**Syringe pen: product brief**

**Who and why**
- Pharmacies, clinics and medical suppliers give away pens. They want a retractable ballpoint that looks like a filled syringe and writes like an ordinary pen.

**Look**
- Clear body, finger flange, thumb disc, graduated scale and a black piston line.
- Real red liquid with a moving bubble; the column is at least 40 mm high when the pen is held point down.
- A plain field of at least 40 × 6 mm on the barrel for the customer's print.

**Size and mass**
- At most 145 mm long, point in or out, and 24 mm wide.
- At most 12 g, filled.

**Use**
- The thumb pushes the point out with at most 7 N. The same hand retracts it with at most 6 N.
- Pressing or tapping the rear end while writing must not retract the point.
- The point stands at least 3 mm out for writing and at least 1 mm inside when retracted.
- It holds 15 N along the refill.
- 10,000 out-and-in cycles.

**Refill**
- Takes a bought ISO 12757-1 type B refill: 98.2 mm long, 3 mm tube, 2.28 mm tip, ears 4.5 mm wide. The ears sit 27 mm behind the point on our usual refill and 23 mm on others.
- The user changes it by hand, without tools and without losing liquid.

**Environment**
- Indoors, 0 to 50 °C.
- No leak and no lost function after a 0.75 m drop in any attitude.

**Volume and maker**
- 1,000,000 a year.
- The maker is a general writing-instrument plant with metal turning, pressing, extrusion, moulding, welding, bonding, printing and automatic assembly. It has the usual outside toolmakers and component suppliers.

The designer's answer:

**What the brief comes down to**

Two things compete for the middle of the pen: a refill that moves, and liquid that must never leak. The refill also has to lock against 15 N. The return spring adds 1.5 N, or 2.3 N with the ears at 23 mm, so the lock carries up to about 17 N.

**Design decisions**

1. **The liquid sits in a ring round a dry refill.** The barrel is one moulding: outer wall, front floor and inner tube form a cup that is open only at the rear.
   - A separate inner tube would be easier to mould. It would need a second wet joint at the floor, about 21 mm round, and that is one more place to leak.
   - The chamber is 56 mm long and holds 1.9 mL. It gets 1.55 mL of dyed paraffin oil, which stands about 47 mm high with the point down.
   - The other 0.35 mL is the bubble. Warming from 20 to 50 °C swells the oil by about 0.04 mL, and the bubble takes this up.

2. **The piston is a fixed seal.** A black 5 × 2.5 mm O-ring closes the cup and looks like the piston.
   - A seal that moved with the plunger would be truer to a syringe. Its area is 49 mm², so a 5 mm stroke displaces 0.25 mL and squeezes the bubble from 0.35 to 0.10 mL. That adds about 2.5 bar, or 12 N at the thumb, against a limit of 7 N.
   - The fixed ring sits in a 2.14 mm gap, a squeeze of 14%. It rests on a shoulder of the inner tube. A skirt on the housing ends 0.25 mm above its free size, to hold it in against pressure and drops.
   - A groove in the barrel's bore lets air escape until the ring is nearly home.

3. **A side latch holds the point out.** A push-push cam is the usual answer, but the next press on its rear end retracts the point, which the brief forbids. Here, pressing the disc while writing moves the plunger 1.2 mm forward until the disc lands on the housing. The catch then returns to its hook. Only a side button frees it.

4. **The latch is a loose acetal hairpin.** It stands in a window through the plunger, and the housing's bore closes it in, so it has no clamped root to work loose.
   - The catch stands directly on the plunger, so the writing load bypasses the bend. Bearing stress is 17 N / 1.7 mm² = 10 MPa on the housing and 17 N / 1.2 mm² = 14 MPa on the plunger.
   - Both catch faces are raked 20°, so load draws the catch in.
   - The button stands out 0.9 mm. It is nearer the bend than the catch, so it moves less than the 0.8 mm that the catch must clear.
   - The button runs in a slot and keeps the plunger from turning.

5. **The rear stop is separate from the button.** Two barbs on the plunger's legs meet a shoulder in the housing 5 mm behind the locked place. The spring delivers (1.5 + 0.6) / 2 × 5 = 5.3 mJ at each return, or (2.3 + 1.3) / 2 × 5 = 9 mJ with the ears at 23 mm. The plunger is therefore polycarbonate, which takes blows better than SAN, and each barb has a 0.2 × 0.5 mm elliptic fillet at its root.

6. **A light spring serves both ear positions.** It has 0.32 mm wire, 4 mm outside diameter, 11 active coils and a free length of 25 mm, which gives about 0.19 N/mm.
   - Wire of 0.35 mm would give 0.28 N/mm and 3.4 N locked with ears at 23 mm. High friction could then take the retracting force just past 6 N.
   - With ears at 27 mm it gives 0.6 N at rest, 1.5 N locked and 1.8 N at the forward stop.
   - With ears at 23 mm it gives 1.3 N at rest, 2.3 N locked and 2.5 N at the forward stop, where it is 11.7 mm long. Solid length is about 4.2 mm.

7. **The nose cone screws into two teeth.** A full internal thread needs an unscrewing core, and the long pin for the inner tube's bore would have to pass through it. Instead the barrel has two opposite teeth. Each load flank is formed through a port in the wall by the mould half on that side. The ports lie ahead of the chamber floor, so they stay dry. They are visible, and I accept that.

8. **The clear body is SAN.** Barrel, housing and nose cone share it. It is clear and stands up to paraffin oil better than polystyrene. The housing's spigot is solvent-bonded over 5.5 mm: 17 N on 163 mm² is 0.1 MPa.

**Making a million a year**

- **Barrel:** injection moulded in two halves, with a sleeve core for the chamber and a pin for the bore. The long cores have 0.3° of draft. At 0.5° the sleeve's tip would thin from 1.1 to 0.6 mm. The sleeve leaves no seam under the seal. The scale is 26 grooves, 0.15 mm deep, all in one half.
- **Housing:** moulded along its axis and parted at the flange, with a side slide for the slot. The bore is narrowest at the slot's front end and opens both ways.
- **Plunger:** moulded in a split cavity. Pins from both ends core the head and the refill's socket.
- **Latch:** moulded on its side in its sprung-out shape and gated in the button, away from the bend.
- **Nose cone:** moulded in two halves that form the thread, over one stepped pin.
- **Spring:** coiled from wire with closed ends.
- **Bought:** refill, O-ring and dyed oil.

**Assembly, liquid first**

1. Stand the barrel nose down and dose the oil into the ring chamber.
2. Press the O-ring down to its shoulder and test for leaks.
3. Bond the housing in, with its slot opposite the scale. Let the solvent dry, since it can crack polycarbonate.
4. Lay the latch in the plunger's window, pinch it and push both into the housing until the barbs snap under the shoulder.
5. Insert the refill from the front. It now props the barbed legs apart.
6. Slide the spring over the tip and screw on the nose cone.

**Check against the brief**

| Target | Verdict |
|---|---|
| Length ≤ 145 mm | Met: 128 mm point out, 129.5 mm retracted |
| Width ≤ 24 mm | Met: 20.2 mm |
| Mass ≤ 12 g | Met: 9.9 g |
| Liquid column ≥ 40 mm | Met: about 47 mm |
| Print field 40 × 6 mm | Met: the side opposite the scale is plain for over 70 mm and about 18 mm round |
| Point ≥ 3 mm out, ≥ 1 mm in | Out met: 3.5 mm. In to be tested: 1.5 mm at the rear stop, but whether so light a spring brings the point fully in has to be tested |
| Thumb force ≤ 7 N | To be tested: estimated about 2 N, up to about 4.7 N with ears at 23 mm and high friction |
| Retracting force ≤ 6 N | To be tested: estimated 2.5 to 4.5 N with ears at 23 mm, where the spring loads the catch with 2.3 N, and less with ears at 27 mm |
| Rear end pressed or tapped, point stays out | Met: the disc stops after 1.2 mm with the catch still in its groove, and the catch hooks again |
| 15 N along the refill | To be tested: with the spring the catch carries 16.5 to 17.3 N, and its corners may start to dent near 18 N. If they do, it must grip deeper than 0.8 mm |
| 10,000 cycles | Not met by estimate: the barb fillets see about 50 to 66 MPa at each return with ears at 27 mm, and 66 to 87 MPa with ears at 23 mm; polycarbonate yields at about 62 MPa. The blow on them must be softened before release, and the cycle test must watch them. What has to be worked out is a soft buffer between barbs and shoulder that takes up 9 mJ, stays in place and lets the barbs snap past |
| 0 to 50 °C | To be tested: estimated 0.55 bar in the chamber when hot, 2.7 N on the seal |
| 0.75 m drop | Open: a fall on the point will dent the catch and may cost its hold, so the catch must be strengthened first. Leaks and the other attitudes are to be tested |
| Type B refill, ears at 27 or 23 mm | Met: either way the ears stay in the 4.8 mm bore and the spring stays clear of solid |
| Refill change by hand, no liquid lost | Met: the chamber stays closed |
| 1,000,000 a year | Not shown yet: every made piece is moulded or coiled, with no machining afterwards, but cavities, cycle times and the assembly rate have to be worked out |

Nothing in the model yet softens the blow on the barbs.

**Weak spots still open**

- A drop on the point will dent the catch. Its bearing faces must grow, or a second stop must share the blow.
- The latch's foot clears the slot's front end by only about 0.08 mm at the loose end of the tolerances. If the moulder can't hold these, the ramp must start further under the leg.
- The two nose teeth may break at about 0.25 N m, so a strong hand could overtighten the cone. They must be made wider or thicker.
- The nose cone's wall is only 0.5 mm beside the spring's seat. It needs a larger outside diameter there if it cracks in the drop test.

design.py (build123d, millimetres) builds the pieces and their assembly, and ends with product, the parts list, where each made piece names the folder of its shop programs. Its other words: bodies: what moves as one, the first standing still; joins: how the copies of a body hold; joints: a tree, each at 0 in the pose drawn; after: joints that move first; holds_by: the pair that keeps a setting, or hand, or load; flexible: thin and springy; stops: copies that meet at the end of a range; springs: their two ends; order: each copy with the way it comes from, and how far; show: about six seconds of the product at work; stands: false if it is held, hung or bolted down; comes_out: pulls right out; limbs: a latch, tab or flap that bends as part of its piece; yearly: how many are made in a year; spec: the ratings, loads, sizes and flows of such a product; lead: screwed in along its way.

FILE: design.py
"""Syringe-shaped retractable ballpoint pen, standing on its point with the plunger latched."""
from math import copysign, pi, radians, tan

from build123d import *


LENGTH, POINT_OUT = 128, 3.5
RETRACT = 5  # from the latched place back to the rear stop
DRAFT, LEAD_IN, INSIDE_R = 0.5, 0.3, 0.3
CORE_DRAFT = 0.3  # on the barrel's long polished cores
BOND_PLAY = 0.15  # filled by a bodied solvent cement

# Refill, from its point: length, tube, tip and the ears' width are those of ISO 12757-1 type B, whose ears at 23 also fit
REFILL_L, REFILL_D, REFILL_BORE, INK_TOP = 98.2, 3, 2, 66.5
BALL_D, LIP_D, LIP_Z = 1, 1.1, 0.3
TIP_D, TIP_CONE, TIP_BLEND, TIP_L, SHANK_D, SHANK_TOP = 2.28, 2.3, 4, 7.2, 2.05, 10
EAR_Z, EAR_W, EAR_T, EAR_H = 27, 4.5, 0.8, 2.5

# Nose cone, from its front end
NOSE_D, NOSE_EDGE, NOSE_BORE = 4.1, 0.4, TIP_D + 0.15
CONE_L, CONE_D = 8.1, 5.5
HUB_FRONT_D, HUB_D, HUB_ARC, SHOULDER_Z, NOSE_L = 6.3, 8.6, 4.2, 10.9, 15.8
THROAT_Z, THROAT_CONE, THROAT_D, THROAT_LEAD = 1.8, 0.5, REFILL_D + 0.2, 0.1
SEAT_Z, SEAT_D = 6.6, 4.2

# Nose thread, right-handed, from the shoulder
THREAD_D, PITCH, THREAD_Z, THREAD_TURNS, THREAD_L = 7.5, 1, 0.45, 4, 4.2
THREAD_DEPTH, THREAD_CREST, THREAD_PLAY = 0.5, 0.2, 0.1
LOAD_FLANK, BACK_FLANK = 7, 45  # a buttress thread
THREAD_LEAD = 0.55  # it starts on a chamfer
NUT_D = THREAD_D + 2 * THREAD_PLAY
NUT_BORE, NUT_Z = NUT_D - 2 * THREAD_DEPTH, THREAD_Z + 2 * PITCH - THREAD_PLAY / 2  # the barrel's turn lies under the nose cone's third
TOOTH_W, PORT_W, PORT_TOP = 4.6, 5.4, 4.4  # that turn is two teeth, each moulded through a port in the wall above it

# Barrel, from its front end
BARREL_L, BARREL_FRONT_D, BARREL_REAR_D, BARREL_EDGE = 76.8, 11.4, 11.8, 0.6
BARREL_BORE, SOCKET_L, FLOOR_Z = 9.6, 5.2, 6.4
TICK_Z, TICK_PITCH, TICKS, TICKS_PER_ML = 7.7, 1.54, 26, 5
TICK_W, TICK_DEPTH = 0.4, 0.15
TICK_END, TICK_ARC, LONG_TICK_ARC = 178, 73, 113

# The barrel's inner tube
TUBE_TOP, TUBE_D = 70.6, 5.1
TUBE_BORE, EAR_BORE, EAR_ROOM_Z, EAR_CONE = 3.45, EAR_W + 0.3, 21, 2  # wider as far as the ears travel
STEP_Z, STEP_W = 62.4, 0.45  # the shoulder that the seal sits on

# Liquid and seal, a 5 x 2.5 O-ring that is squeezed 14% between the barrel's two walls
RING_Z, RING_BORE, RING_CORD = 63.4, 5, 2.5
BUBBLE_L, BUBBLE_W, BUBBLE_END_W, BUBBLE_GAP, BUBBLE_CORNER = 39.5, 8.2, 5.5, 0.6, 1.5
BUBBLE_BACK = -2.6
GLAND_TOP = RING_Z + RING_CORD / 2 + 0.25  # the squeezed ring grows up to here, where the housing's skirt holds it down
BLEED_Z, BLEED_D, BLEED_DEPTH = GLAND_TOP, 0.8, 0.3  # a groove lets the air out until the seal is nearly home

# Housing, from the face that sits on the barrel
SPIGOT_L = 5.5
SPIGOT_BORE = 7
SKIRT_END, SKIRT_STEP = BARREL_L - GLAND_TOP, 0.1  # past a step that ends the bond, the spigot runs on to the seal as a skirt
NOTCH_W = 3.2  # the skirt is open where the catch's groove would leave it too thin to fill
FLANGE_W, FLANGE_T, FLANGE_RIM, FLANGE_EDGE = 20.2, 2.3, 1.1, 0.3
FLANGE_DEPTH = 12.6
COLLAR_D, COLLAR_TOP, COLLAR_EDGE = 11.3, 3.8, 0.6
HOUSING_L, HOUSING_D, HOUSING_TOP_D, HOUSING_EDGE = 32.8, 9.15, 8.6, 1
GUIDE_D = 5.7  # at the slot's front end, where the bore is narrowest
SLOT_PLAY, SLOT_CORNER, GROOVE_PLAY = 0.3, 0.5, 0.1

# Latch, a hairpin spring, from the foot of its front leg
ARM_W, BUTTON_Z, BUTTON_H = 2.2, 5, 1.9
BUTTON_Y, BUTTON_EDGE = -5.4, 0.6
BEND_Z, BEND_R, BEND_T, ARM_T, END_T = 16.1, 2.6, 1.2, 1.4, 0.9
CATCH_H, CATCH_GRIP, FOOT_T = 1.8, 0.8, 1.1  # the catch stands on the plunger, so no writing load bends the spring
TOE = 0.5  # the catch's ramp starts this far under the front leg, whose foot swings out into the slot when retracted
RAKE = 20  # of the catch faces, so that the load draws the catch in
HEEL_Z, HEEL_L, HEEL_H = 6.5, 1.6, 0.5  # the pad on which the back leg slides in the bore
PRELOAD = 0.4  # the heel is moulded this far beyond the bore
RELEASE, FITTING = 4.5, 14  # degrees that the front leg turns to let go, and once to enter the housing

# Plunger, from its foot
PLUNGER_L, STEM_D, NECK_TOP, NECK_LAND = 41, 5.4, 38.2, 0.8
HEAD_Z, HEAD_CONE, RAIL_D = 31.3, 1.3, 5.2
DISC_D, DISC_T, DISC_CROWN, DISC_EDGE = 11.5, 2, 0.3, 0.8
HOLLOW_D, HOLLOW_Z = 3.4, 33  # the head is cored from the top
CUP_D, WEB_T, VENT_D = REFILL_D + 0.3, 1.3, 1.2  # the refill's socket, its floor and its vent
WINDOW_PLAY = 0.2  # round the latch
BARB, BARB_LAND = 0.45, 0.3  # the rear stop, a barb on each leg that stands out of the housing's bore
BARB_ROOT, BARB_BLEND = 0.2, 0.5  # an elliptic fillet from the barb's face into the leg
BARB_BEND = 3  # degrees that each leg turns to snap in

# Heights above the point
BARREL_AT = POINT_OUT + SHOULDER_Z
HOUSING_AT = BARREL_AT + BARREL_L
PLUNGER_AT = LENGTH - PLUNGER_L
LATCH_AT = REFILL_L + WEB_T
SPRING_AT = POINT_OUT + SEAT_Z
OVERTRAVEL = round(PLUNGER_AT + NECK_TOP - HOUSING_AT - HOUSING_L, 1)

# Where plunger, latch and housing meet
CUP_L = REFILL_L - PLUNGER_AT
BARB_Z = HOUSING_AT + FLANGE_T - RETRACT - PLUNGER_AT
WINDOW_W = ARM_W + WINDOW_PLAY
CATCH_Z = LATCH_AT + CATCH_H - HOUSING_AT
SLOT_Z = LATCH_AT + BUTTON_Z - OVERTRAVEL - SLOT_PLAY - HOUSING_AT
SLOT_L = BUTTON_H + OVERTRAVEL + RETRACT + 2 * SLOT_PLAY

# Return spring
SPRING_D, WIRE, COILS, SPRING_FITTED = 4, 0.32, 11, EAR_Z - SPRING_AT
SPRING_FREE = 25

UPRIGHT = (Align.CENTER, Align.CENTER, Align.MIN)


def drafted(length, draft=DRAFT):
    """What a radius changes over this length of draft."""
    return length * tan(radians(draft))


def chamber_r(z):
    """The barrel's bore."""
    return BARREL_BORE / 2 - drafted(BARREL_L - z, CORE_DRAFT)


def tube_r(z):
    """The inner tube's outside, which is thicker below the seal."""
    return TUBE_D / 2 + drafted(TUBE_TOP - z, CORE_DRAFT) + (STEP_W if z <= STEP_Z else 0)


def guide_r(z):
    """The housing's bore."""
    return GUIDE_D / 2 + drafted(abs(z - SLOT_Z))


def corners(sketch, *points):
    """The vertices of a sketch nearest to these points."""
    return [sketch.vertices().sort_by_distance(point)[0] for point in points]


def tooth(crest_r, root_r):
    """The section of a ridge, outside or inside, with the crest of its load flank at height 0."""
    depth = crest_r - root_r
    crest_w = copysign(THREAD_CREST, depth)
    return (root_r, -drafted(depth, LOAD_FLANK)), (crest_r, 0), (crest_r, crest_w), (root_r, crest_w + drafted(depth, BACK_FLANK))


def wound(section):
    """A section swept along one turn of the thread's helix."""
    with BuildPart() as ridge:
        with BuildLine() as path:
            Helix(PITCH, PITCH, THREAD_D / 2)
        with BuildSketch(Plane.XZ):
            Polygon(*section, align=None)
        sweep(path=path.line, is_frenet=True)
    return ridge.part


def catch_face(z):
    """The raked plane in which catch and housing meet, at height z on the front leg's face."""
    return Plane((0, -BEND_R, z)).rotated((-RAKE, 0, 0))


def slot_room():
    """The housing's slot, in which the button travels."""
    with BuildPart() as slot:
        with BuildSketch(Plane.XZ), Locations((0, SLOT_Z + SLOT_L / 2)):
            RectangleRounded(ARM_W + SLOT_PLAY, SLOT_L, SLOT_CORNER)
        extrude(amount=-BUTTON_Y)
    return slot.part


def bore_room():
    """The housing's bore: its shoulder stops the plunger's barbs, and the end of a blind groove holds the catch."""
    with BuildPart() as bore:
        with BuildSketch(Plane.XY.offset(SLOT_Z)):
            RectangleRounded(ARM_W + SLOT_PLAY, GUIDE_D / 2 + CATCH_GRIP + GROOVE_PLAY, SLOT_CORNER, align=(Align.CENTER, Align.MAX))
        extrude(amount=SLOT_Z + SKIRT_END, dir=(0, 0, -1), taper=-DRAFT)
        split(bisect_by=catch_face(CATCH_Z), keep=Keep.BOTTOM)
        with BuildSketch(Plane.XZ):
            Polygon((0, -SKIRT_END), (SPIGOT_BORE / 2 + drafted(SKIRT_END + FLANGE_T), -SKIRT_END), (SPIGOT_BORE / 2, FLANGE_T),
                    (guide_r(FLANGE_T), FLANGE_T), (GUIDE_D / 2, SLOT_Z), (guide_r(HOUSING_L), HOUSING_L), (0, HOUSING_L), align=None)
        revolve(axis=Axis.Z)
    return bore.part


def port_room():
    """The barrel's two ports: each sill follows the helix and is the load flank of a tooth."""
    rise = PITCH * PORT_W / 2 / (pi * NUT_BORE)
    with BuildPart() as ports:
        for angle in 90, 270:
            sill_z = NUT_Z + PITCH * angle / 360
            with BuildSketch(Plane.YZ.rotated((0, 0, angle))) as port:
                Polygon((-PORT_W / 2, sill_z - rise), (PORT_W / 2, sill_z + rise), (PORT_W / 2, PORT_TOP), (-PORT_W / 2, PORT_TOP), align=None)
                fillet(port.vertices(), INSIDE_R)
            extrude(amount=BARREL_REAR_D / 2, taper=-DRAFT)
    return ports.part


def make_barrel():
    front_r, rear_r, nut_r = BARREL_FRONT_D / 2, BARREL_REAR_D / 2, NUT_D / 2
    ridge, ports = wound(tooth(NUT_BORE / 2, nut_r + 0.1)), port_room()
    with BuildPart() as teeth:  # the thread's two teeth, and over each a pad that closes its port
        with Locations((0, 0, NUT_Z)):
            add(ridge)
        with BuildSketch(Plane.XZ), Locations((NUT_BORE / 2, THREAD_L)):
            Rectangle(THREAD_DEPTH + 0.1, SOCKET_L - THREAD_L, align=Align.MIN)
        revolve(axis=Axis.Z)
        Box(TOOTH_W, BARREL_FRONT_D, SOCKET_L, align=UPRIGHT, mode=Mode.INTERSECT)
    with BuildPart() as barrel:
        with BuildSketch(Plane.XZ) as wall:  # outer wall, floor and inner tube in one
            Polygon((nut_r + drafted(SOCKET_L), 0), (front_r, 0), (rear_r, BARREL_L), (BARREL_BORE / 2, BARREL_L),
                    (chamber_r(FLOOR_Z), FLOOR_Z), (tube_r(FLOOR_Z), FLOOR_Z), (tube_r(STEP_Z), STEP_Z),
                    (tube_r(STEP_Z) - STEP_W, STEP_Z), (TUBE_D / 2, TUBE_TOP), (TUBE_BORE / 2, TUBE_TOP),
                    (TUBE_BORE / 2 + drafted(TUBE_TOP - EAR_ROOM_Z - EAR_CONE, CORE_DRAFT), EAR_ROOM_Z + EAR_CONE), (EAR_BORE / 2, EAR_ROOM_Z),
                    (EAR_BORE / 2 + drafted(EAR_ROOM_Z - SOCKET_L, CORE_DRAFT), SOCKET_L), (nut_r, SOCKET_L), align=None)
            fillet(corners(wall, (front_r, 0)), BARREL_EDGE)
            fillet(corners(wall, (chamber_r(FLOOR_Z), FLOOR_Z), (tube_r(FLOOR_Z), FLOOR_Z)), INSIDE_R)
            chamfer(corners(wall, (nut_r, 0)), THREAD_PLAY)
            chamfer(corners(wall, (BARREL_BORE / 2, BARREL_L), (TUBE_D / 2, TUBE_TOP), (EAR_BORE / 2, SOCKET_L)), LEAD_IN)
        revolve(axis=Axis.Z)
        add(teeth.part)
        add(ports, mode=Mode.SUBTRACT)
        with Locations((0, chamber_r(BLEED_Z) + BLEED_DEPTH - BLEED_D / 2, BLEED_Z)):  # bleed groove
            Cone(BLEED_D / 2, BLEED_D / 2 + drafted(BARREL_L - BLEED_Z), BARREL_L - BLEED_Z, align=UPRIGHT, mode=Mode.SUBTRACT)
        for tick in range(TICKS):
            z = TICK_Z + tick * TICK_PITCH
            r = front_r + (rear_r - front_r) * z / BARREL_L
            arc = TICK_ARC if tick % TICKS_PER_ML else LONG_TICK_ARC
            with BuildSketch(Plane.XZ.rotated((0, 0, TICK_END - arc))):
                Polygon((r - TICK_DEPTH, z), (r + TICK_DEPTH, z - TICK_W), (r + TICK_DEPTH, z + TICK_W), align=None)
            revolve(axis=Axis.Z, revolution_arc=arc, mode=Mode.SUBTRACT)
    return barrel.part


def make_nose_cone():
    root_r, end = THREAD_D / 2 - THREAD_DEPTH, SHOULDER_Z + THREAD_L
    ridge = wound(tooth(THREAD_D / 2, root_r - 0.05))
    with BuildPart() as nose:
        with BuildSketch(Plane.XZ) as wall:
            with BuildLine():
                hub = RadiusArc((HUB_D / 2, SHOULDER_Z), (HUB_FRONT_D / 2, CONE_L), HUB_ARC)
                Polyline(hub @ 0, (root_r, SHOULDER_Z), (root_r, NOSE_L), (SEAT_D / 2 + drafted(NOSE_L - SEAT_Z), NOSE_L),
                         (SEAT_D / 2, SEAT_Z), (THROAT_D / 2 + drafted(SEAT_Z - THROAT_Z), SEAT_Z), (THROAT_D / 2, THROAT_Z),
                         (NOSE_BORE / 2, THROAT_Z - THROAT_CONE), (NOSE_BORE / 2, 0), (NOSE_D / 2, 0), (CONE_D / 2, CONE_L), hub @ 1)
            make_face()
            fillet(corners(wall, (CONE_D / 2, CONE_L)), INSIDE_R)
            fillet(corners(wall, (NOSE_D / 2, 0)), NOSE_EDGE)
            chamfer(corners(wall, (SEAT_D / 2, NOSE_L)), LEAD_IN)
            chamfer(corners(wall, (THROAT_D / 2, SEAT_Z)), THROAT_LEAD)
        revolve(axis=Axis.Z)
        with Locations([(0, 0, SHOULDER_Z + THREAD_Z + turn * PITCH) for turn in range(THREAD_TURNS)]):
            add(ridge)
        with BuildSketch(Plane.XZ):  # the thread's lead-in, and a plain pilot that starts it square
            Polygon((root_r - THREAD_PLAY, NOSE_L), (root_r - THREAD_PLAY / 2, end + THREAD_PLAY), (root_r + THREAD_LEAD, end - THREAD_LEAD),
                    (root_r + THREAD_LEAD, NOSE_L + PITCH), (root_r - THREAD_PLAY, NOSE_L + PITCH), align=None)
        revolve(axis=Axis.Z, mode=Mode.SUBTRACT)
    return nose.part


def make_housing():
    spigot_r = (BARREL_BORE - BOND_PLAY) / 2
    skirt_r = spigot_r - SKIRT_STEP
    collar_r = COLLAR_D / 2 - 2 * drafted(COLLAR_TOP - FLANGE_T)
    bore, slot = bore_room(), slot_room()
    with BuildPart() as housing:
        with BuildSketch():  # finger flange
            Ellipse(FLANGE_W / 2, FLANGE_DEPTH / 2)
        extrude(amount=FLANGE_T)
        fillet(housing.edges().group_by(Axis.Z)[-1], FLANGE_EDGE)
        with BuildSketch(Plane.XZ):  # its underside rises toward the tips
            Polygon((BARREL_REAR_D / 2, 0), (FLANGE_W / 2 + 0.1, 0), (FLANGE_W / 2 + 0.1, FLANGE_T - FLANGE_RIM), align=None)
        revolve(axis=Axis.Z, mode=Mode.SUBTRACT)
        with BuildSketch(Plane.XZ) as body:  # skirt, spigot, collar and tube
            Polygon((0, -SKIRT_END), (skirt_r - drafted(SKIRT_END), -SKIRT_END), (skirt_r - drafted(SPIGOT_L), -SPIGOT_L),
                    (spigot_r - drafted(SPIGOT_L), -SPIGOT_L), (spigot_r, 0), (COLLAR_D / 2, FLANGE_T),
                    (collar_r, COLLAR_TOP), (HOUSING_D / 2, COLLAR_TOP), (HOUSING_TOP_D / 2, HOUSING_L), (0, HOUSING_L), align=None)
            fillet(corners(body, (HOUSING_TOP_D / 2, HOUSING_L)), HOUSING_EDGE)
            fillet(corners(body, (collar_r, COLLAR_TOP)), COLLAR_EDGE)
            fillet(corners(body, (HOUSING_D / 2, COLLAR_TOP)), INSIDE_R)
        revolve(axis=Axis.Z)
        add([bore, slot], mode=Mode.SUBTRACT)
        with BuildSketch(Plane.XZ), Locations((0, -SKIRT_END)):  # the skirt's notch
            Trapezoid(NOTCH_W, SKIRT_END - SPIGOT_L, 90 - 2 * DRAFT, align=(Align.CENTER, Align.MIN))
        extrude(amount=BARREL_BORE / 2, mode=Mode.SUBTRACT)
    return housing.part


def make_plunger():
    stem_r, rim_z, ledge_z = STEM_D / 2, PLUNGER_L - DISC_T, CUP_L + WEB_T
    root_r, blend_z = stem_r + BARB_ROOT, BARB_Z + BARB_BLEND
    with BuildPart() as plunger:
        with BuildSketch(Plane.XZ) as body:
            Polygon((0, BARB_Z - BARB_LAND), (root_r, BARB_Z - BARB_LAND), (root_r, blend_z), (stem_r, blend_z), (stem_r, ledge_z),
                    (RAIL_D / 2, ledge_z + HEAD_CONE), (RAIL_D / 2, HEAD_Z - HEAD_CONE), (stem_r, HEAD_Z), (stem_r, NECK_TOP), (stem_r + NECK_LAND, NECK_TOP),
                    (DISC_D / 2, rim_z), (DISC_D / 2, PLUNGER_L - DISC_CROWN), (stem_r, PLUNGER_L), (HOLLOW_D / 2, PLUNGER_L),
                    (HOLLOW_D / 2 - drafted(PLUNGER_L - HOLLOW_Z), HOLLOW_Z), (0, HOLLOW_Z), align=None)
            fillet(corners(body, (DISC_D / 2, rim_z), (DISC_D / 2, PLUNGER_L)), DISC_EDGE)
            fillet(corners(body, (HOLLOW_D / 2, PLUNGER_L), (HOLLOW_D / 2, HOLLOW_Z), (stem_r, NECK_TOP)), INSIDE_R)
            with Locations((root_r, blend_z)):  # the barbs' root
                Ellipse(BARB_ROOT, BARB_BLEND, mode=Mode.SUBTRACT)
        revolve(axis=Axis.Z)
        for x in -BARB, BARB:  # barbs, rounded like the bore that they pass through
            with BuildSketch(Plane.XZ), Locations((x, 0)):
                Polygon((0, 0), (stem_r - BARB, 0), (GUIDE_D / 2, BARB_Z - BARB_LAND), (GUIDE_D / 2, BARB_Z), (0, BARB_Z), align=None)
            revolve(axis=Axis((x, 0, 0), (0, 0, 1)))
        with BuildSketch(Plane.XZ):  # the refill's socket and its vent
            Polygon((0, 0), (CUP_D / 2 + LEAD_IN, 0), (CUP_D / 2 + drafted(CUP_L), LEAD_IN), (CUP_D / 2, CUP_L),
                    (VENT_D / 2, CUP_L), (VENT_D / 2, ledge_z), (0, ledge_z), align=None)
        revolve(axis=Axis.Z, mode=Mode.SUBTRACT)
        with BuildSketch(Plane.XZ) as windows:
            with Locations((0, ledge_z)):  # the latch stands on this window's sill
                Rectangle(WINDOW_W, BEND_Z + BEND_R + WINDOW_PLAY, align=(Align.CENTER, Align.MIN))
            fillet(windows.vertices().group_by(Axis.Y)[-1], INSIDE_R)
            RectangleRounded(WINDOW_W, 2 * CUP_L, 2 * INSIDE_R)  # the socket is split into two legs, which the refill keeps apart
        extrude(amount=STEM_D, both=True, mode=Mode.SUBTRACT)
    return plunger.part

def make_latch():
    catch_y, inner_r = -GUIDE_D / 2 - CATCH_GRIP, BEND_R - BEND_T
    heel_y, toe_y = GUIDE_D / 2 + PRELOAD, TOE - BEND_R
    with BuildPart() as latch:
        with BuildSketch(Plane.YZ):  # the catch
            Polygon((-BEND_R, 0), (-BEND_R, 2 * CATCH_H), (catch_y, 2 * CATCH_H), (catch_y, 0), align=None)
        extrude(amount=ARM_W / 2, both=True)
        split(bisect_by=catch_face(CATCH_H), keep=Keep.BOTTOM)
        with Locations((0, -CATCH_GRIP)):  # rounded like the bore that it slides on
            Cylinder(GUIDE_D / 2, BEND_Z, align=UPRIGHT, mode=Mode.INTERSECT)
        with BuildSketch(Plane.YZ):  # both legs and their bend
            with BuildLine():
                outer = CenterArc((0, BEND_Z), BEND_R, 0, 180)
                inner = CenterArc((0, BEND_Z), inner_r, 0, 180)
                Polyline(outer @ 1, (-BEND_R, 0), (FOOT_T - BEND_R, 0), (ARM_T - BEND_R, CATCH_H), (ARM_T - BEND_R, BUTTON_Z), inner @ 1)
                Polyline(outer @ 0, (heel_y - HEEL_H, HEEL_Z), (heel_y - HEEL_H - END_T, HEEL_Z), inner @ 0)
            make_face()
        extrude(amount=ARM_W / 2, both=True)
        with BuildSketch(Plane.YZ):  # the ramp under catch and leg, curved like the slot's end that it meets
            Polygon((toe_y, 0), (catch_y, CATCH_H), (catch_y, 0), align=None)
        revolve(axis=Axis((0, toe_y + GUIDE_D / 2, 0), (0, 0, 1)), mode=Mode.SUBTRACT)
        with Locations((0, -BEND_R, BUTTON_Z)):  # button
            Box(ARM_W, -BUTTON_Y - BEND_R, BUTTON_H, align=(Align.CENTER, Align.MAX, Align.MIN))
        fillet(latch.faces().sort_by(Axis.Y)[0].edges(), BUTTON_EDGE)
        with Locations((0, heel_y, HEEL_Z)):  # heel
            Box(ARM_W, END_T, HEEL_L, align=(Align.CENTER, Align.MAX, Align.MIN))
        fillet(latch.faces().sort_by(Axis.Y)[-1].edges(), HEEL_H - 0.1)
    return latch.part


def make_seal():
    with BuildPart() as seal:  # at its free size
        Torus((RING_BORE + RING_CORD) / 2, RING_CORD / 2)
    return seal.part

def make_liquid():
    top = STEP_Z - BUBBLE_GAP
    with BuildPart() as liquid:
        with BuildSketch(Plane.XZ) as fill:
            Polygon((tube_r(FLOOR_Z), FLOOR_Z), (chamber_r(FLOOR_Z), FLOOR_Z), (chamber_r(STEP_Z), STEP_Z), (tube_r(STEP_Z), STEP_Z), align=None)
            fillet(fill.vertices().group_by(Axis.Y)[0], INSIDE_R)
        revolve(axis=Axis.Z)
        with BuildSketch(Plane.XZ.offset(-BUBBLE_BACK)) as bubble:
            Polygon((-BUBBLE_END_W / 2, top - BUBBLE_L), (BUBBLE_END_W / 2, top - BUBBLE_L), (BUBBLE_W / 2, top), (-BUBBLE_W / 2, top), align=None)
            fillet(bubble.vertices().group_by(Axis.Y)[0], BUBBLE_END_W / 2)
            fillet(bubble.vertices().group_by(Axis.Y)[-1], BUBBLE_CORNER)
        extrude(amount=BARREL_BORE, mode=Mode.SUBTRACT)
    return liquid.part


def make_spring():
    with BuildPart() as spring:
        with BuildSketch():
            Circle(SPRING_D / 2)
            Circle(SPRING_D / 2 - WIRE, mode=Mode.SUBTRACT)
        extrude(amount=SPRING_FITTED)
    return spring.part


def make_refill_tube():
    with BuildPart() as tube:
        Cylinder(REFILL_D / 2, REFILL_L - TIP_L, align=UPRIGHT)
        with Locations((0, 0, EAR_Z - TIP_L)):
            Box(EAR_W, EAR_T, EAR_H, align=UPRIGHT)
        Cylinder(REFILL_BORE / 2, REFILL_L, align=UPRIGHT, mode=Mode.SUBTRACT)
    return tube.part


def make_refill_ink():
    with BuildPart() as ink:
        Cylinder(REFILL_BORE / 2, INK_TOP - SHANK_TOP, align=UPRIGHT)
    return ink.part


def make_refill_tip():
    shank_r = SHANK_D / 2
    with BuildPart() as tip:
        with BuildSketch(Plane.XZ) as body:
            Polygon((0, LIP_Z), (LIP_D / 2, LIP_Z), (TIP_D / 2, TIP_CONE), (TIP_D / 2, TIP_L), (shank_r, TIP_L),
                    (shank_r, SHANK_TOP), (0, SHANK_TOP), align=None)
            fillet(corners(body, (TIP_D / 2, TIP_CONE)), TIP_BLEND)
        revolve(axis=Axis.Z)
        with Locations((0, 0, BALL_D / 2)):
            Sphere(BALL_D / 2)
    return tip.part


if __name__ == "__main__":
    assembly = Compound(children=[
        Location((0, 0, BARREL_AT)) * make_barrel(),  # Barrel-1
        Location((0, 0, BARREL_AT)) * make_liquid(),  # Liquid-1
        Location((0, 0, BARREL_AT + RING_Z)) * make_seal(),  # Seal-1
        Location((0, 0, HOUSING_AT)) * make_housing(),  # Housing-1
        Location((0, 0, PLUNGER_AT)) * make_plunger(),  # Plunger-1
        Location((0, 0, LATCH_AT)) * make_latch(),  # Latch-1
        Location((0, 0, TIP_L)) * make_refill_tube(),  # Refill tube-1
        Location((0, 0, SHANK_TOP)) * make_refill_ink(),  # Refill ink-1
        Location((0, 0, 0)) * make_refill_tip(),  # Refill tip-1
        Location((0, 0, SPRING_AT)) * make_spring(),  # Spring-1
        Location((0, 0, POINT_OUT)) * make_nose_cone(),  # Nose cone-1
    ])

REFILL = "ballpoint refill 3 x 98.2 with ears, 1.0 mm ball, black"
REFILL_COPIES = ["Refill tube-1", "Refill ink-1", "Refill tip-1"]
UP, DOWN = [0, 0, 1], [0, 0, -1]
product = {
    "name": "Syringe ballpoint pen",
    "yearly": 1000000,
    "pieces": {
        "Barrel": {"folder": "barrel", "material": "SAN", "finish": "clear"},
        "Housing": {"folder": "housing", "material": "SAN", "finish": "clear"},
        "Plunger": {"folder": "plunger", "material": "PC", "finish": "clear"},  # tough, since its barbs take a blow at each retraction
        "Nose cone": {"folder": "nose_cone", "material": "SAN", "finish": "clear"},
        "Latch": {"folder": "latch", "material": "acetal (POM)", "finish": "white plastic", "flexible": True},
        "Seal": {"bought": "ORING 5x2.5", "material": "rubber NBR", "finish": "black rubber"},
        "Spring": {"folder": "spring", "material": "spring steel", "finish": "steel"},
        "Liquid": {"bought": "red-dyed paraffin oil, 1.55 mL", "material": "paraffin oil", "finish": "#a8101c translucent", "grams": 1.3},
        "Refill tube": {"bought": REFILL, "material": "PP", "finish": "clear", "grams": 0.33},
        "Refill ink": {"bought": REFILL, "material": "ink paste", "finish": "black", "grams": 0.2},
        "Refill tip": {"bought": REFILL, "material": "brass", "finish": "brass", "grams": 0.22},
    },
    # The refill is not fast in the plunger: the spring keeps it in the socket, so that both move as one
    "bodies": {"body": ["Barrel-1"], "nose": ["Nose cone-1"], "plunger": ["Plunger-1", "Latch-1", *REFILL_COPIES]},
    # The latch lies in the plunger's window, shut in by the housing's bore, and needs no join
    "joins": [["Housing-1", "Barrel-1", "glue"], ["Liquid-1", "Barrel-1", "rests"], ["Seal-1", "Barrel-1", "press"],
              ["Refill tip-1", "Refill tube-1", "press"]],
    # The button is pressed only to retract; on the way down the ramp bends the arm by itself
    "joints": [{"name": "click", "type": "slide", "on": "body", "moves": "plunger", "at": [0, 0, HOUSING_AT + SLOT_Z], "axis": UP,
                "range": [-OVERTRAVEL, RETRACT], "after": {"release": RELEASE}, "holds_by": ["Latch-1", "Housing-1"]},
               {"name": "unscrew", "type": "screw", "on": "body", "moves": "nose", "at": [0, 0, BARREL_AT + SOCKET_L / 2], "axis": UP,
                "pitch": PITCH, "range": [-360 * THREAD_TURNS, 0], "comes_out": True}],  # it leaves the teeth after a turn and a half
    "limbs": [{"name": "release", "of": "Latch-1", "box": [[-ARM_W, BUTTON_Y - 1, -1], [ARM_W, 0, BEND_Z]],
               "at": [0, BEND_T / 2 - BEND_R, LATCH_AT + BEND_Z], "axis": [1, 0, 0], "range": [0, FITTING]},
              # The plunger's legs bend once, as they snap in; the refill then keeps them apart
              *[{"name": name, "of": "Plunger-1", "box": [[min(0, side * STEM_D), -STEM_D, -1], [max(0, side * STEM_D), STEM_D, CUP_L - 2 * INSIDE_R]],
                 "at": [side * (CUP_D + STEM_D) / 4, 0, REFILL_L - 2 * INSIDE_R], "axis": [0, side, 0], "range": [0, BARB_BEND]}
                for name, side in (("left leg", -1), ("right leg", 1))]],
    "stops": [{"joint": "click", "at": -OVERTRAVEL, "between": ["Plunger-1", "Housing-1"]},
              {"joint": "click", "at": RETRACT, "between": ["left leg", "Housing-1"]},
              {"joint": "unscrew", "at": 0, "between": ["Nose cone-1", "Barrel-1"]}],
    "springs": [{"copy": "Spring-1", "from": ["nose", [0, 0, SPRING_AT]], "to": ["plunger", [0, 0, EAR_Z]]}],
    "order": [
        {"put": ["Barrel-1"]},
        {"put": ["Liquid-1"], "from": UP, "travel": BARREL_L},  # dosed through a needle
        {"put": ["Seal-1"], "from": UP, "travel": 20},  # down to the inner tube's shoulder
        {"put": ["Housing-1"], "from": UP, "travel": 15},  # its skirt shuts the seal in
        {"group": "plunger", "steps": [{"put": ["Plunger-1"]}, {"put": ["Latch-1"], "from": [0, -1, 0], "travel": 8}]},
        {"put": ["@plunger"], "from": UP, "travel": PLUNGER_L},  # with the button held in until it enters the bore
        {"put": REFILL_COPIES, "from": DOWN, "travel": REFILL_L},  # one bought unit
        {"put": ["Spring-1"], "from": DOWN, "travel": 30},
        {"put": ["Nose cone-1"], "from": DOWN, "travel": 22, "lead": PITCH, "at": [0, 0, 0]},
    ],
    "show": [
        {"move": {"release": RELEASE, "click": -0.3}, "seconds": 1},  # a finger presses the button, and the rake lifts the catch off
        {"move": {"click": RETRACT}, "seconds": 0.6},  # the spring takes the point in
        {"move": {"release": 0}, "seconds": 1},
        {"move": {"click": RETRACT - 1.5, "release": RELEASE}, "seconds": 0.7},  # the thumb pushes, and the ramp bends the arm
        {"move": {"click": -OVERTRAVEL}, "seconds": 1.5},
        {"move": {"release": 0}, "seconds": 0.3},  # the catch springs out
        {"move": {"click": 0}, "seconds": 0.9},
    ],
    "stands": False,
    "spec": {"size": [20, None, LENGTH], "grams": 9.9,
             "loads": [{"on": "Refill tip-1", "newtons": 15, "way": UP, "at": [0, 0, 0]}],
             "flows": [{"of": "air", "bar": 0, "in": [0, -GUIDE_D / 2 - 1, HOUSING_AT + SLOT_Z + SLOT_L - 1],  # the refill's vent
                        "out": [0, 0, INK_TOP + 1], "bore": 0.3}]},
}
